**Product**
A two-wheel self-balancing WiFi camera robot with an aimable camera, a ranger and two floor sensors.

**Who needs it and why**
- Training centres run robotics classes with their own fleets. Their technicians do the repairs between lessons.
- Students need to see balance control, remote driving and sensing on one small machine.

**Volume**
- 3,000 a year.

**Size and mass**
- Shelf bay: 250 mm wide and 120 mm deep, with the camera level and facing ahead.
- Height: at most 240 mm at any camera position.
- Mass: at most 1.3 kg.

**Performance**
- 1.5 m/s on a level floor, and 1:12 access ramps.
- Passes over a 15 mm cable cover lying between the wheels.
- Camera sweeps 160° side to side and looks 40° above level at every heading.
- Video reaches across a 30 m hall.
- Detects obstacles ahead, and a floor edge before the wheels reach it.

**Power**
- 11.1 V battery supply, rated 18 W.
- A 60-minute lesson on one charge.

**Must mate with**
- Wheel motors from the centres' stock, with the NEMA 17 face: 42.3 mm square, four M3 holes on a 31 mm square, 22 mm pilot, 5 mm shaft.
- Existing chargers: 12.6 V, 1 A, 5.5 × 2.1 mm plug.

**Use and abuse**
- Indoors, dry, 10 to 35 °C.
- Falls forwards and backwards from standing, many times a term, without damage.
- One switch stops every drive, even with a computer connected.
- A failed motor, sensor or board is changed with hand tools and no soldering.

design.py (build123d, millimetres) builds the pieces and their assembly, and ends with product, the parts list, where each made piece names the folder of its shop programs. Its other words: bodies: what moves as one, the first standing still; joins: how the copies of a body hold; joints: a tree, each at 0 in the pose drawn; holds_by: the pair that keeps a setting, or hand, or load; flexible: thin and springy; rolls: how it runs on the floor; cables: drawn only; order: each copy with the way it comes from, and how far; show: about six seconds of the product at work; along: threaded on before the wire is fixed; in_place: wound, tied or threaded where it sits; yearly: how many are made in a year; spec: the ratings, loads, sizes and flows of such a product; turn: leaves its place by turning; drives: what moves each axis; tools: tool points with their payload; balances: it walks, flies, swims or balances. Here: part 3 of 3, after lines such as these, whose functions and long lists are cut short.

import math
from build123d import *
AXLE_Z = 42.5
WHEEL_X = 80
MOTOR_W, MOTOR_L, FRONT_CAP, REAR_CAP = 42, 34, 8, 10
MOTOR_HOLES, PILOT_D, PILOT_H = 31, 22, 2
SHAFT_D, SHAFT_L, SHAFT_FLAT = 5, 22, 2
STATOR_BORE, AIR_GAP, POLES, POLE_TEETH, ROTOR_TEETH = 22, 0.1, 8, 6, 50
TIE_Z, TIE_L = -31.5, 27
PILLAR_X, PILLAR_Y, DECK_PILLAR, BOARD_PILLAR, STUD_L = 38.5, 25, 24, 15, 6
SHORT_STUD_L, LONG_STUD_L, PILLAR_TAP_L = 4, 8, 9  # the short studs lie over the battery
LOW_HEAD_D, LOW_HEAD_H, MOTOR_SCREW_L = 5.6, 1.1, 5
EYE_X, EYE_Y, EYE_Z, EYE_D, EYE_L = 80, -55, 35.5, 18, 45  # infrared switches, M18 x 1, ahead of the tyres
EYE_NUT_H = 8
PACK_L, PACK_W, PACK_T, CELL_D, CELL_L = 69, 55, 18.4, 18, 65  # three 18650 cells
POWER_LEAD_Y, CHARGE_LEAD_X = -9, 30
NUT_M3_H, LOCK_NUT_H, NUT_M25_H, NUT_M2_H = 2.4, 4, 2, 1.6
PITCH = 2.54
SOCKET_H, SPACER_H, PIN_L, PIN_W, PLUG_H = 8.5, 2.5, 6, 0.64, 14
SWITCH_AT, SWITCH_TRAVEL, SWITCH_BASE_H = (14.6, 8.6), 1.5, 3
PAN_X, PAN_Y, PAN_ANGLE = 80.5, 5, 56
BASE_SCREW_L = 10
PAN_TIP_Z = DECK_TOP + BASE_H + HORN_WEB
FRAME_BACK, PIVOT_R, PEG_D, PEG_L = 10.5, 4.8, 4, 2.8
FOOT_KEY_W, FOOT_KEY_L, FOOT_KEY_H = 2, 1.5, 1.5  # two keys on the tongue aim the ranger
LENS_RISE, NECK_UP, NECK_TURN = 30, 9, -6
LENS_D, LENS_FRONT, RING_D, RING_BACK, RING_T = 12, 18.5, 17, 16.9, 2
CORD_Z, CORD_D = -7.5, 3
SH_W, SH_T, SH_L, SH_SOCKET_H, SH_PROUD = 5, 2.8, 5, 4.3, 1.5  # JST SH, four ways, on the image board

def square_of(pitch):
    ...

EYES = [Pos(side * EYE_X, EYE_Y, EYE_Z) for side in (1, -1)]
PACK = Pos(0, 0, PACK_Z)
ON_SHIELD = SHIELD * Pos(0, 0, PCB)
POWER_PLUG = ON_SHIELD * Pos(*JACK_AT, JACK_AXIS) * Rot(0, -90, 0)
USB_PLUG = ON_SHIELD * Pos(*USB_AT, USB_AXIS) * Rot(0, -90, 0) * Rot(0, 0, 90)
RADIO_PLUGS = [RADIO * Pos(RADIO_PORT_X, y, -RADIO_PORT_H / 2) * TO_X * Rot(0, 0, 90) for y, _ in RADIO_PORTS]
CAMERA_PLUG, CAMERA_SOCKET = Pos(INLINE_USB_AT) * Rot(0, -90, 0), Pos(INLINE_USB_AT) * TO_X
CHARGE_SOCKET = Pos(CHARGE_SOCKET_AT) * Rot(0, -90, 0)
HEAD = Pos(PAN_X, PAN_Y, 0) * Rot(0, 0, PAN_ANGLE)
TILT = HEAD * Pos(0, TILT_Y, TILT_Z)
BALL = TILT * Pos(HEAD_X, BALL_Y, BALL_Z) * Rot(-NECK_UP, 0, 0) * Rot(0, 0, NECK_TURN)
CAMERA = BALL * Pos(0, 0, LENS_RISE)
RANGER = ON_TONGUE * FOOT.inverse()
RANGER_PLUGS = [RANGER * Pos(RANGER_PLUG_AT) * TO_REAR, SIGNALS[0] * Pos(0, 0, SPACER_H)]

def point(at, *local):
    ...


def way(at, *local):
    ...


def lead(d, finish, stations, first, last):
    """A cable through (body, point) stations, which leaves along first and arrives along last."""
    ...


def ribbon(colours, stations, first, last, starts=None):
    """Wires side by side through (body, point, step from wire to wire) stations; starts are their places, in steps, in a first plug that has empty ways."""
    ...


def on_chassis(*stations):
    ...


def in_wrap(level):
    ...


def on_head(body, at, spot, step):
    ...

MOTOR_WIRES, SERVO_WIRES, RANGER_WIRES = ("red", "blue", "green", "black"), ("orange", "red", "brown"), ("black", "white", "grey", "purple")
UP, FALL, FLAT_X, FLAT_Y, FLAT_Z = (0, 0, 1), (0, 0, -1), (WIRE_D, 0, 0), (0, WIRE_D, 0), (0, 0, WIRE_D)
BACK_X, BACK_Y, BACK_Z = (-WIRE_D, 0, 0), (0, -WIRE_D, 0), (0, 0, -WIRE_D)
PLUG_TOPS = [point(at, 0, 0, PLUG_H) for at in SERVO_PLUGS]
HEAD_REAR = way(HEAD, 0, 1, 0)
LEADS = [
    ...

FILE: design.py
    # black is the ranger's ground, white its echo, grey its trigger and purple its 5 V; on the shield, purple goes to the front pin
    *ribbon(RANGER_WIRES, [on_head("pan", RANGER_PLUGS[0], (0, 0, PLUG_H), (PITCH, 0, 0)), on_head("pan", HEAD, (5, -27, 157), (1.2, 0, -0.4)), on_head("pan", HEAD, (11.5, -24.5, 151), FLAT_X),
                           on_head("pan", HEAD, (11.5, -22.5, 139), FLAT_X), on_head("pan", HEAD, (10.2, -15, 126), FLAT_X), on_head("pan", HEAD, (10.2, 0, 123), FLAT_X),
                           on_head("pan", HEAD, (8, 15, 120), FLAT_X), on_head("pan", HEAD, (1, 27, 109), FLAT_X), *in_wrap(0),
                           *on_chassis(((24, -5, 146), (0, 0, 1.5)), ((31, -5.3, 143.5), (0, -2, 0)), (point(RANGER_PLUGS[1], 0, 0, PLUG_H), (0, -PITCH, 0)))], way(RANGER_PLUGS[0], 0, 0, 1), FALL),
    *ribbon(SERVO_WIRES, on_chassis((point(EYES[0], 0, 4, EYE_L + 7), FLAT_X), ((75, -47, 96), (0.8, 0, 0.9)), ((56, -40, 100), (0.4, 0, 1.2)), ((42.5, -34, 108), (1, 0, 0.7)), ((39, -29, 126), FLAT_X),
                                    ((41, -23, 142), FLAT_X), ((35.5, -17, 149), FLAT_X), (PLUG_TOPS[2], (PITCH, 0, 0))), UP, FALL),
    *ribbon(SERVO_WIRES, on_chassis((point(EYES[1], 0, 4, EYE_L + 7), FLAT_X), ((-75, -47, 96), (0.7, 0, -1)), ((-56, -40, 98), BACK_Z), ((-30, -38, 97), BACK_Z), ((-2, -36, 97), BACK_Z), ((14, -33, 103), BACK_Z), ((31, -31, 107), (0.6, 0, -1)),
                                    ((42, -27, 124), FLAT_X), ((44.5, -20, 145), FLAT_X), ((37, -14, 155), FLAT_X), (PLUG_TOPS[3], (PITCH, 0, 0))), UP, FALL),
    lead(CORD_D, "black rubber", [*[("camera", point(CAMERA, 0, y, CORD_Z - drop)) for y, drop in ((SH_SOCKET_H + SH_PROUD, 0), (11.5, 0), (16.5, 1.5), (22.5, 9))], ("tilt", point(TILT, -7, 18, 22)),
                                  ("pan", point(HEAD, -11, 33, 116)), *on_chassis((52, 11, 99), (52, -4, 94), (36, -13, 96), (0, -12, 95), (-33, -16, 96), (-60, -17, 95), (-80, -6, 97), (-84, 12, 100), (-84, 27, 106),
                                              point(CAMERA_PLUG, 0, 0, 38.5))], way(CAMERA, 0, 1, 0), (1, 0, 0)),
    lead(CORD_D, "black rubber", on_chassis(point(CAMERA_SOCKET, 0, 0, 30), (8, 28.5, 108), (7, 23, 98), (-6, 15, 95), (-30, 12.5, 94.5), (-44, 8, 98), (-54, 1.2, 105), point(RADIO_PLUGS[1], 0, 0, 2)), (1, 0, 0), (-1, 0, 0)),
    lead(CORD_D, "black rubber", on_chassis(point(USB_PLUG, 0, 0, 24.5), (-70, -1, 120), (-61, 6, 114.5), (-47, 1, 115), (-37.5, -4, 108), (-43, -10, 101.5), (-54, -13.8, 105.4), point(RADIO_PLUGS[0], 0, 0, 2)), (-1, 0, 0), (-1, 0, 0)),
    lead(CORD_D, "black rubber", on_chassis(point(POWER_PLUG, 0, 0, 33), (-78, -15.5, 123), (-70, -10, 118), (-50, -14, 118), (-38.5, -17, 112), (-36.5, -12, 100), (-41, -7.5, 92), (-44, -7.5, 83),
                                            point(PACK, -PACK_L / 2, POWER_LEAD_Y, 0)), (-1, 0, 0), (1, 0, 0)),
    lead(CORD_D, "black rubber", on_chassis(point(CHARGE_SOCKET, 0, 0, 40), (-20, 33, 71), (-29, 31.5, 78.5), (-19, 29.5, 86.5), (5, 31, 84), (22, 33, 79), point(PACK, CHARGE_LEAD_X, PACK_W / 2, 0)), (-1, 0, 0), (0.3, -1, 0)),
]


# ======================================================================== product
def copies(name, *numbers):
    return [f"{name}-{k}" for k in numbers]


def first(name, count):
    return copies(name, *range(1, count + 1))


def share(name, count, side):
    """The copies of one side, where each side has count of them."""
    return copies(name, *range(side * count + 1, (side + 1) * count + 1))


def rotor_parts(side):
    return [c for name, count in (("Motor shaft", 1), ("Rotor cup", 2), ("Rotor magnet", 1), ("Motor bearing inner ring", 2)) for c in share(name, count, side)]


def stator_parts(side):
    return [c for name, count in (("Motor front cap", 1), ("Motor rear cap", 1), ("Motor stator", 1), ("Motor coil", POLES), ("Coil former", 2), ("Motor tie screw", 4),
                                  ("Motor bearing outer ring", 2), ("Motor preload washer", 1), ("Motor socket", 1)) for c in share(name, count, side)]


def made(folder, material, finish):
    return {"folder": folder, "material": material, "finish": finish}


def bought(name, finish, material, grams, *threads):
    return {"bought": name, "finish": finish, "material": material, "grams": grams, **({"threads": list(threads)} if threads else {})}


def thread(male, d, pitch, start, end):
    return {"male": male, "d": d, "pitch": pitch, "from": list(start), "to": list(end)}


def put(names, side=None, travel=20):
    return {"put": [names] if isinstance(names, str) else names, **({"from": list(side), "travel": travel} if side else {})}


def pillar(length, stud):
    return bought(f"nylon hexagon spacer M3 x {length} + {stud}", "white plastic", "PA6", round(length * 0.03, 1),
                  thread(False, 3, 0.5, (0, 0, 0), (0, 0, PILLAR_TAP_L)), thread(True, 3, 0.5, (0, 0, length), (0, 0, length + stud)))


STEPPER = "hybrid stepper motor NEMA 17, 42 x 34, 1.8 deg, 1.3 A, 2.4 ohm 2.8 mH for a 12 V chopper, 0.32 N m"
SERVO = "micro servo SG90, 5 V 0.6 A, 0.18 N m"
EYE = "infrared proximity switch E18-D80NK, 5 V 25 mA"
RANGER_UNIT = "ultrasonic ranger HC-SR04, 5 V 15 mA"
PACK_UNIT = "lithium-ion battery pack 3S 18650, 11.1 V 2200 mAh 5 A, with protection board and thermistor"
RADIO_UNIT = "WiFi module 802.11b/g/n with USB host and serial port, 5 V 0.3 A"
ANTENNA = "right-angle SMA antenna 2.4 GHz 2 dBi"
IMAGE_UNIT = "USB camera module 640 x 480 with M12 lens, 5 V 0.15 A"
SWITCH = "latching push switch 7 x 7, 30 V 0.1 A"
JACK = "DC barrel jack 5.5 x 2.1, 24 V 5 A"
BLACK, MATT, CHROME, WHITE, GOLD = "black plastic", "#1c1c1e plastic", "chrome", "white plastic", "brass"
OUTWARD = [(1, 0, 0), (-1, 0, 0)]
HEAD_LEFT, HEAD_FRONT, LENS_WAY = way(HEAD, 1, 0, 0), -HEAD_REAR, way(CAMERA, 0, -1, 0)
EYE_PARTS = ("Infrared barrel", "Infrared window", "Infrared board", "Infrared cap")
RANGER_PARTS = ["Ranger board-1", *first("Ranger transducer", 2), *first("Ranger diaphragm", 2), "Ranger crystal-1", *first("Ranger chip", 3), *first("Ranger pin", 4)]
RADIO_PARTS = ["Radio board-1", "Radio processor-1", "Radio memory-1", "Radio service port-1", "Antenna socket-1"]
SHIELD_TOP = ["USB socket-1", *first("Capacitor", 3), "Output capacitor-1", *first("Driver socket", 2), "Servo header-1", *first("Signal header", 3)]
JACK_PARTS, SWITCH_PARTS = ["Power jack-1", "Jack terminal-1", "Jack contact-1"], ["Switch base-1", "Power switch-1", "Switch button-1"]
PIN_STRIPS, SOCKET_STRIPS = first("Short pin strip", 2) + first("Long pin strip", 2), first("Short socket strip", 2) + first("Long socket strip", 2)

product = {
    "name": "Two-wheel self-balancing camera robot",
    "yearly": 3000,
    "pieces": {
        "Motor bracket": made("motor_bracket", "stainless steel 304", "stainless steel"),
        "Sensor bar": made("sensor_bar", "aluminium 5052-H32", "aluminium"),
        "Deck": made("deck", "FR4", BLACK),
        "Controller": made("controller", "FR4", BLACK),
        "Shield": made("shield", "FR4", BLACK),
        "Battery pad": made("battery_pad", "foam", "black rubber"),
        "Hub": made("hub", "brass C360", "nickel"),
        "Rim": made("rim", "ABS", "#1560d8 paint"),
        "Tyre": made("tyre", "rubber NR", "black rubber"),
        "Pan base": made("pan_base", "ABS", BLACK),
        "Left frame": made("left_frame", "ABS", BLACK),
        "Right frame": made("right_frame", "ABS", BLACK),
        "Cradle": made("cradle", "ABS", BLACK),
        "Camera clip": made("camera_clip", "ABS", MATT),
        "Ball brake": made("ball_brake", "rubber EPDM", "black rubber"),
        "Ball stem": made("ball_stem", "PA6-GF30", BLACK),
        "Front shell": made("front_shell", "ABS", MATT),
        "Rear shell": made("rear_shell", "ABS", MATT),
        "Bezel": made("bezel", "ABS", CHROME),
        "Focus ring": made("focus_ring", "ABS", CHROME),
        "End disc": made("end_disc", "ABS", CHROME),
        "Ranger holder": made("ranger_holder", "acrylic", "clear"),

        "Motor front cap": bought(STEPPER, "black paint", "aluminium A380", 22, *[thread(False, 3, 0.5, (x, y, 0), (x, y, -FRONT_CAP)) for x, y in square_of(MOTOR_HOLES)]),
        "Motor rear cap": bought(STEPPER, "black paint", "aluminium A380", 24),
        "Motor stator": bought(STEPPER, "black paint", "electrical steel M400-50A", 90),
        "Motor coil": bought(STEPPER, "copper", "copper", 2.8),
        "Coil former": bought(STEPPER, WHITE, "PA6", 0.6),
        "Motor tie screw": bought(STEPPER, "zinc steel", "steel", 1.6, thread(True, 3, 0.5, (0, 0, 0), (0, 0, -TIE_L))),
        "Motor bearing outer ring": bought(STEPPER, "steel", "bearing steel 100Cr6", 3.6),
        "Motor bearing inner ring": bought(STEPPER, "steel", "bearing steel 100Cr6", 1.4),
        "Motor preload washer": bought(STEPPER, "blackened steel", "spring steel", 0.2),
        "Motor socket": bought(STEPPER, WHITE, "PA6", 1),
        "Motor shaft": bought(STEPPER, "stainless steel", "stainless steel 303", 8),
        "Rotor cup": bought(STEPPER, "steel", "electrical steel M400-50A", 17),
        "Rotor magnet": bought(STEPPER, "nickel", "neodymium", 3.5),
        "Servo case": bought(SERVO, BLACK, "ABS", 8.5),
        "Servo output": bought(SERVO, WHITE, "acetal (POM)", 0.5, thread(False, 2, 0.4, (0, 0, 0), (0, 0, -5.5))),
        "Cross horn": bought("cross horn for a 4.8 mm servo spline", WHITE, "PA6", 0.3),
        "Arm horn": bought("single-arm horn for a 4.8 mm servo spline", WHITE, "PA6", 0.2),
        "Infrared barrel": bought(EYE, "#f29a1c plastic", "ABS", 6, thread(True, EYE_D, 1, (0, 0, 2), (0, 0, EYE_L - 1))),
        "Infrared window": bought(EYE, BLACK, "PC", 1),
        "Infrared board": bought(EYE, "green plastic", "FR4", 4),
        "Infrared cap": bought(EYE, "#2a1a1c plastic", "PC", 2),
        "Infrared nut": bought("knurled plastic nut M18 x 1", BLACK, "PA6", 1.2, thread(False, EYE_D, 1, (0, 0, 0), (0, 0, EYE_NUT_H))),
        "Ranger board": bought(RANGER_UNIT, "#1c4c8c plastic", "FR4", 3),
        "Ranger chip": bought(RANGER_UNIT, BLACK, "epoxy", 0.15),
        "Ranger pin": bought(RANGER_UNIT, "nickel", "brass C260", 0.008),
        "Ranger transducer": bought(RANGER_UNIT, "aluminium", "aluminium 5052-H32", 2),
        "Ranger diaphragm": bought(RANGER_UNIT, "#2c2c2c plastic", "ABS", 0.3),
        "Ranger crystal": bought(RANGER_UNIT, "nickel", "steel", 0.5),
        "Image board": bought(IMAGE_UNIT, BLACK, "FR4", 4, thread(False, LENS_D, 0.5, (0, -4, 0), (0, -11.3, 0))),
        "Lens": bought(IMAGE_UNIT, BLACK, "PC", 2, thread(True, LENS_D, 0.5, (0, 0, 5.5), (0, 0, 14))),
        "Camera lamp": bought(IMAGE_UNIT, "clear", "acrylic", 0.1),
        "Battery sleeve": bought(PACK_UNIT, "#1c5fc8 plastic", "PVC", 4),
        "Battery cells": bought(PACK_UNIT, "steel", "steel", 132),
        "Battery protection": bought(PACK_UNIT, "green plastic", "FR4", 4),
        "Radio board": bought(RADIO_UNIT, "#1c3c74 plastic", "FR4", 9),
        "Radio processor": bought(RADIO_UNIT, BLACK, "epoxy", 1),
        "Radio memory": bought(RADIO_UNIT, BLACK, "epoxy", 1),
        "Radio service port": bought(RADIO_UNIT, "nickel", "steel", 1),
        "Antenna socket": bought(RADIO_UNIT, GOLD, "brass C360", 4, thread(True, 6.35, 25.4 / 36, (-6, 0, 0), (-12, 0, 0))),
        "Antenna elbow": bought(ANTENNA, GOLD, "brass C360", 4.5, thread(False, 6.35, 25.4 / 36, (-7, 0, 0), (-12, 0, 0))),
        "Antenna whip": bought(ANTENNA, BLACK, "TPE", 2),
        "Power switch": bought(SWITCH, WHITE, "PA6", 0.2),
        "Switch base": bought(SWITCH, BLACK, "PA6", 0.3),
        "Switch button": bought(SWITCH, "#2a9df0 plastic", "acetal (POM)", 0.1),
        "Power jack": bought(JACK, BLACK, "PBT-GF30", 1.4),
        "Jack terminal": bought(JACK, "nickel", "brass C260", 0.05),
        "Jack contact": bought(JACK, "nickel", "phosphor bronze", 0.03),
        "Power plug": bought("DC barrel plug 5.5 x 2.1 on the battery lead, 5 A", BLACK, "PVC", 4),
        "Charge socket": bought("inline DC socket 5.5 x 2.1 on the charging lead, 12.6 V 1 A", BLACK, "PVC", 5),
        "USB socket": bought("USB A socket", "nickel", "steel", 2),
        "USB plug": bought("USB A plug on the radio lead", BLACK, "PVC", 5),
        "Camera plug": bought("USB A plug on the camera lead", BLACK, "PVC", 7),
        "Camera socket": bought("inline USB A socket on the radio's host lead", BLACK, "PVC", 5),
        "Capacitor": bought("electrolytic capacitor 100 uF 25 V, 6.3 x 7.7", "aluminium", "aluminium 1050-H14", 0.4),
        "Output capacitor": bought("polymer capacitor 220 uF 10 V, 25 milliohm, 6.3 x 7.7", "aluminium", "aluminium 1050-H14", 0.4),
        "Driver socket": bought("JST XH socket, 4 ways, right angle, 3 A", WHITE, "PA6", 0.6),
        "Driver plug": bought("JST XH plug, 4 ways, 3 A", WHITE, "PA6", 0.5),
        "Motor plug": bought("JST PH plug, 6 ways, 2 A", WHITE, "PA6", 0.5),
        "Radio plug": bought("JST PH plug, 4 ways, 2 A", BLACK, "PA6", 0.3),
        "Host plug": bought("JST PH plug, 5 ways, 2 A", BLACK, "PA6", 0.3),
        "Image plug": bought("JST SH plug, 4 ways, 1 A", WHITE, "PA6", 0.1),
        "Lead tie": bought("cable tie 2.5 mm", BLACK, "PA6", 0.1),
        "Controller nut": bought("nylon hexagon nut M3", WHITE, "PA6", 0.1, thread(False, 3, 0.5, (0, 0, 0), (0, 0, NUT_M3_H))),  # no steel lies over the battery
        "Short socket strip": bought("socket strip 1 x 6, 2.54 mm", BLACK, "PBT-GF30", 0.6),
        "Long socket strip": bought("socket strip 1 x 8, 2.54 mm", BLACK, "PBT-GF30", 0.8),
        "Short pin strip": bought("pin strip 1 x 6, 2.54 mm", BLACK, "brass C260", 0.4),
        "Long pin strip": bought("pin strip 1 x 8, 2.54 mm", BLACK, "brass C260", 0.5),
        "Servo header": bought("pin header 3 x 4, 2.54 mm", BLACK, "brass C260", 0.8),
        "Signal header": bought("pin header 1 x 4, 2.54 mm", BLACK, "brass C260", 0.3),
        "Three-way plug": bought("crimp plug 1 x 3, 2.54 mm", BLACK, "PBT-GF30", 0.5),
        "Four-way plug": bought("crimp plug 1 x 4, 2.54 mm", BLACK, "PBT-GF30", 0.6),
        "Spiral wrap": {**bought("spiral cable wrap 6 mm", "#f0e6e6 plastic", "LDPE", 1.2), "flexible": True},
        "Motor screw": bought(f"low-head screw with cross recess M3 x {MOTOR_SCREW_L}", "zinc steel", "steel", 0.4, thread(True, 3, 0.5, (0, 0, 0), (0, 0, -MOTOR_SCREW_L))),
        "Base screw": bought(f"countersunk screw with cross recess M2.5 x {BASE_SCREW_L}", "zinc steel", "steel", 0.4, thread(True, 2.5, 0.45, (0, 0, -1.5), (0, 0, -BASE_SCREW_L))),
        "Deck pillar": pillar(DECK_PILLAR, STUD_L),
        "Controller pillar": pillar(BOARD_PILLAR, SHORT_STUD_L),
        "Radio pillar": pillar(BOARD_PILLAR, LONG_STUD_L),
        **{name: {"bought": size} for size, names in {
            "ISO7045 M3x5": ("Hub screw",), "ISO7045 M3x8": ("Pillar screw", "Board screw"), "ISO7380 M3x8": ("Bar screw",), "ISO7045 M4x8": ("Wheel screw",),
            "ISO7045 M2x8": ("Holder screw",), "ISO7045 M2x5": ("Spline screw",), "ISO4032 M3": ("Deck nut", "Spacer nut", "Pillar nut"), "ISO10511 M3": ("Bar nut",),
            "ISO4032 M2": ("Holder nut",), "ISO4032 M2.5": ("Base nut",), "TAPPING 1.7x4": ("Arm horn screw",), "TAPPING 1.7x5": ("Cross horn screw", "Image board screw"),
            "TAPPING 1.7x6": ("Shell screw",), "TAPPING 2x6": ("Clip screw",), "TAPPING 2x6.5": ("Lug screw",), "TAPPING 2x16": ("Frame screw",)}.items() for name in names},
    },
    "bodies": {
        "chassis": ["Motor bracket-1"],
        **{name: [*rotor_parts(side), *[f"{piece}-{side + 1}" for piece in ("Hub", "Hub screw", "Rim", "Tyre", "Wheel screw")]] for side, name in enumerate(("left wheel", "right wheel"))},
        "pan": ["Servo case-1", "Left frame-1", "Right frame-1", *first("Frame screw", 2), "Arm horn-1", *first("Arm horn screw", 2), "Servo output-2", "Spline screw-2",
                "Ranger holder-1", "Holder screw-1", "Holder nut-1", *RANGER_PARTS, "Four-way plug-1"],
        "tilt": ["Cradle-1", "Servo case-2", *first("Lug screw", 2), "Camera clip-1", *first("Clip screw", 2), "Ball brake-1"],
        "camera": ["Ball stem-1", "Front shell-1", "Rear shell-1", *first("Shell screw", 4), "Bezel-1", *first("End disc", 2), "Image board-1", "Camera lamp-1", *first("Image board screw", 2),
                   "Image plug-1", "Lead tie-1"],
        "focus": ["Lens-1", "Focus ring-1"],
        "button": ["Switch button-1"],
    },
    # the motor, hub, wheel and spline screws and the base's nuts are set with thread locker, which is not listed as a join
    "joins": [
        ["Battery pad-1", "Motor bracket-1", "glue"], ["Battery sleeve-1", "Battery pad-1", "glue"],
        ["Tyre-1", "Rim-1", "glue"], ["Tyre-2", "Rim-2", "glue"],
        ["Bezel-1", "Front shell-1", "glue"], ["Focus ring-1", "Lens-1", "glue"], ["Camera lamp-1", "Image board-1", "solder"],
        ["Ranger board-1", "Ranger holder-1", "glue"],  # clear adhesive
        *[[can, "Ranger board-1", "solder"] for can in first("Ranger transducer", 2)],
        *[[part, "Controller-1", "solder"] for part in SOCKET_STRIPS],
        *[[part, "Shield-1", "solder"] for part in [*PIN_STRIPS, *SHIELD_TOP, "Power jack-1", "Switch base-1"]],
        *[[f"{side} frame-1", "Servo case-1", "clamp"] for side in ("Left", "Right")],
        *[[pins, socket, "press"] for pins, socket in zip(PIN_STRIPS, SOCKET_STRIPS)],
        *[[f"{part} plug-{k}", f"{part} socket-{k}", "press"] for part in ("Motor", "Driver") for k in (1, 2)],
        *[[part, "Servo header-1", "press"] for part in first("Three-way plug", 4)],
        ["Radio plug-1", "Radio board-1", "press"], ["Host plug-1", "Radio board-1", "press"], ["Image plug-1", "Image board-1", "press"],
        ["Four-way plug-1", "Ranger board-1", "press"], ["Four-way plug-2", "Signal header-1", "press"],
        ["Power plug-1", "Power jack-1", "press"], ["USB plug-1", "USB socket-1", "press"],
    ],
    "joints": [
        *[{"name": name, "type": "hinge", "on": "chassis", "moves": name, "at": [side * WHEEL_X, 0, AXLE_Z], "axis": [1, 0, 0]} for name, side in (("left wheel", 1), ("right wheel", -1))],
        # the shield stands in the ranger's way on the right, so the horn is set for the servo's 180 degrees to run from 44 to the right of straight ahead to 136 to the left;
        # the spline sets that within 9 degrees, which the shield's plug leaves room for, and the controller trims the rest
        {"name": "pan", "type": "hinge", "on": "chassis", "moves": "pan", "at": [PAN_X, PAN_Y, PAN_TIP_Z], "axis": [0, 0, 1], "range": [-100, 80]},
        # with pan above 0 the camera would lie back onto the shield's leads, so there the controller ends the tilt at 45, where a neck pushed fully back only brushes them; one range stands for both
        {"name": "tilt", "type": "hinge", "on": "pan", "moves": "tilt", "at": list(TILT.position), "axis": list(-HEAD_LEFT), "range": [0, 90]},
        # the ball turns all round, and only the camera's lead ends that; the rubber plug holds about 0.15 N m
        {"name": "neck", "type": "ball", "on": "tilt", "moves": "camera", "at": list(BALL.position), "axis": [0, 0, 1],
         "range": {"tilt": [-20, 20], "lean": [-20, 20], "turn": [-180, 180]}, "holds_by": ["Ball brake-1", "Ball stem-1"]},
        {"name": "focus", "type": "screw", "on": "camera", "moves": "focus", "at": list(CAMERA.position), "axis": list(LENS_WAY), "pitch": 0.5, "range": [-180, 180],
         "holds_by": ["Lens-1", "Image board-1"]},
        {"name": "power", "type": "slide", "on": "chassis", "moves": "button", "at": list(point(ON_SHIELD, *SWITCH_AT, 6)), "axis": [0, 0, 1], "range": [0, SWITCH_TRAVEL],
         "holds_by": ["Switch button-1", "Power switch-1"]},
    ],
    # a stepper gives its rated torque at the running current, 0.83 A, up to 2600 degrees a second (0.17 N m at top speed), and its peak at the boost current, 1.3 A, up to 1400
    "drives": [
        *[{"joint": name, "by": [f"Motor stator-{side + 1}", f"Rotor cup-{2 * side + 1}"], "rated": 0.2, "peak": 0.32, "speed": 3000} for side, name in enumerate(("left wheel", "right wheel"))],
        *[{"joint": name, "by": [f"Servo case-{k}", f"Servo output-{k}"], "rated": 0.06, "peak": 0.18, "speed": 600} for k, name in ((1, "pan"), (2, "tilt"))],
    ],
    "tools": [{"on": "Lens-1", "at": list(point(CAMERA, 0, -LENS_FRONT, 0)), "payload_kg": 0}],  # it carries nothing but its camera
    "balances": True,
    "rolls": {"along": [0, -1, 0], "wheels": [["left wheel", "Tyre-1"], ["right wheel", "Tyre-2"]]},

    # Rails. Battery 11.1 V, 5 A: power plug, jack, 4 A fuse beside it, and a transistor that the latching switch opens; the switch is the stop and cuts every drive.
    #   11.1 V motor rail, 2.6 A at top speed under full load: two TMC2226 choppers (2 A each), XH plugs, four-wire leads to the steppers.
    #     They run at 0.83 A a phase (3.3 W a motor, 20 K over the room); the controller's boost line gives 1.3 A for a second at a time, to catch a fall.
    #     They are strapped for SpreadCycle, which follows the boost at once. The enable line cuts them at 28 degrees of lean either way, before the infrared switches or the bracket's noses meet the floor.
    #   5 V, 3 A, from a TPS5430 on the shield: both servos (0.6 A each, three-way plugs 1 and 2, timer outputs), the infrared switches (plugs 3 and 4, inputs),
    #   the ranger (four-way plug, trigger and echo), the radio (USB lead with the serial port, 0.3 A) and, through its host lead, the camera (0.15 A).
    #   3.3 V, 0.1 A, from an AMS1117 on the controller: STM32F103 and MPU-6050; from an MCP1700 on the shield: the choppers' logic.
    #   The AMS1117 is fed through one diode from the 5 V rail and another from the USB port, which so powers the controller alone (0.1 A), and no drive.
    #   Charging: 12.6 V, 1 A, inline socket to the pack's protection board. There are no brakes, encoders or fans.
    # The charging socket, the inline USB pair and the wrap hang on their leads.
    "cables": LEADS,
    "order": [
        put("Motor bracket-1"), put(first("Deck pillar", 4), UP), put(first("Pillar screw", 4), FALL), put("Sensor bar-1", UP), put(first("Bar screw", 4), UP),
        put(first("Bar nut", 4), FALL),
        # each motor takes its lead on the bench, and the lead's other plug goes up through its slot before the motor goes in
        *[step for side, out in enumerate(OUTWARD) for step in (
            {"group": f"motor {side + 1}", "steps": [put(stator_parts(side) + rotor_parts(side)), put(f"Motor plug-{side + 1}", (0, -out[0], 0), 10)]},
            {"put": [f"@motor {side + 1}"], "path": [[-out[0] * (SHAFT_L + 0.5), 0, 0], [0, 0, -50]]}, put(share("Motor screw", 4, side), out))],
        put("Battery pad-1", UP), put(["Battery sleeve-1", "Battery cells-1", "Battery protection-1"], UP, 40), put("Charge socket-1", (0, 1, 0)),
        *[put([f"{part}-{k}" for part in EYE_PARTS], UP, 50) for k in (1, 2)], put(copies("Infrared nut", 1, 2), UP), put(copies("Infrared nut", 3, 4), FALL, 40),
        {"group": "deck", "steps": [
            put("Deck-1"), put(first("Spacer nut", 4), UP), put(first("Controller pillar", 4) + first("Radio pillar", 4), UP), put(first("Pillar nut", 4) + first("Controller nut", 4), FALL),
            put("Pan base-1", UP), put(first("Base screw", 2), UP), put(first("Base nut", 2), FALL), put("Cross horn-1", UP), put(first("Cross horn screw", 2), UP),
            {"group": "head", "steps": [
                put("Camera clip-1"), {**put("Ball stem-1", FALL, 35), "turn": {"at": list(BALL.position), "axis": list(HEAD_LEFT), "angle": NECK_UP}},
                put("Ball brake-1", FALL), put("Cradle-1", FALL, 30), put(first("Clip screw", 2), FALL),
                {"group": "camera front", "steps": [
                    put("Front shell-1"), put("Bezel-1", LENS_WAY), put(["Image board-1", "Lens-1", "Camera lamp-1"], -LENS_WAY, 25), put(first("Image board screw", 2), -LENS_WAY),
                    put("Focus ring-1", LENS_WAY), put(first("End disc", 2), -LENS_WAY)]},
                # the image plug has been passed through the rear shell, which slides down the lead once the plug and the tie are on
                put("@camera front", LENS_WAY, 30), put("Image plug-1", -LENS_WAY, 8), {"put": ["Lead tie-1"], "in_place": "tied"},
                put("Rear shell-1", -LENS_WAY), put(first("Shell screw", 4), -LENS_WAY),
                {"put": ["Right frame-1"], "path": [list(HEAD_LEFT * (PEG_L + 1)), [0, 0, -30]]},
                put(["Servo case-2", "Servo output-2"], HEAD_LEFT, 40), put(first("Lug screw", 2), HEAD_LEFT), put("Arm horn-1", HEAD_LEFT), put("Spline screw-2", HEAD_LEFT),
                put(["Servo case-1", "Servo output-1"], HEAD_LEFT, 30), put("Left frame-1", HEAD_LEFT), put(first("Frame screw", 2) + first("Arm horn screw", 2), HEAD_LEFT),
                {"group": "ranger", "steps": [put("Ranger holder-1"), put(RANGER_PARTS, way(RANGER, 0, 0, -1))]},
                {"put": ["@ranger"], "path": [[0, 0, FOOT_KEY_H + 0.5], list(HEAD_FRONT * 30)]},
                put("Holder screw-1", UP, 30), put("Holder nut-1", FALL), put("Four-way plug-1", way(RANGER, 0, 1, 0))]},
            put("@head", UP), put("Spline screw-1", FALL)]},
        put("@deck", UP, 30), put(first("Deck nut", 4), UP),
        {"group": "controller", "steps": [put("Controller-1"), put(SOCKET_STRIPS, UP)]}, put("@controller", UP), put(first("Board screw", 4), UP),
        {"group": "radio", "steps": [put(RADIO_PARTS), put(["Radio plug-1", "Host plug-1"], OUTWARD[0])]}, put("@radio", UP), put(copies("Board screw", 5, 6, 7, 8), UP),
        {"group": "shield", "steps": [put("Shield-1"), put(PIN_STRIPS, FALL), put(SHIELD_TOP, UP), put(JACK_PARTS, UP), put(SWITCH_PARTS, UP)]}, put("@shield", UP),
        put(["Antenna elbow-1", "Antenna whip-1"], OUTWARD[1]), put(["Power plug-1", "USB plug-1"], OUTWARD[1], 12),
        *[put(f"Driver plug-{side + 1}", out, 7) for side, out in enumerate(OUTWARD)], *[put(part, UP, 8) for part in [*first("Three-way plug", 4), "Four-way plug-2"]],
        put("Camera socket-1", (0, 1, 0)), put("Camera plug-1", OUTWARD[1], 12), {"put": ["Spiral wrap-1"], "in_place": "wound"},
        *[step for k, out in enumerate(OUTWARD, 1) for step in (
            put(f"Hub-{k}", out), put(f"Hub screw-{k}", FALL),
            {"group": f"wheel {k}", "steps": [put(f"Rim-{k}"), put(f"Tyre-{k}", out, 45)]}, put(f"@wheel {k}", out, 45), put(f"Wheel screw-{k}", out))],
    ],
    "show": [
        {"move": {"pan": -PAN_ANGLE}, "seconds": 0.8},
        {"move": {"roll": 200}, "seconds": 1.6},
        {"move": {"pan": -95, "tilt": 70}, "seconds": 0.9},
        {"move": {"pan": 40, "tilt": 25}, "seconds": 1.2},
        {"move": {"roll": 0, "pan": 0, "tilt": 0}, "seconds": 1.6},
    ],
    "spec": {"size": [None, None, 200], "grams": 1150, "volts": 11.1, "watts": 18, "mates": [["Motor bracket-1", "NEMA 17"]]},
}
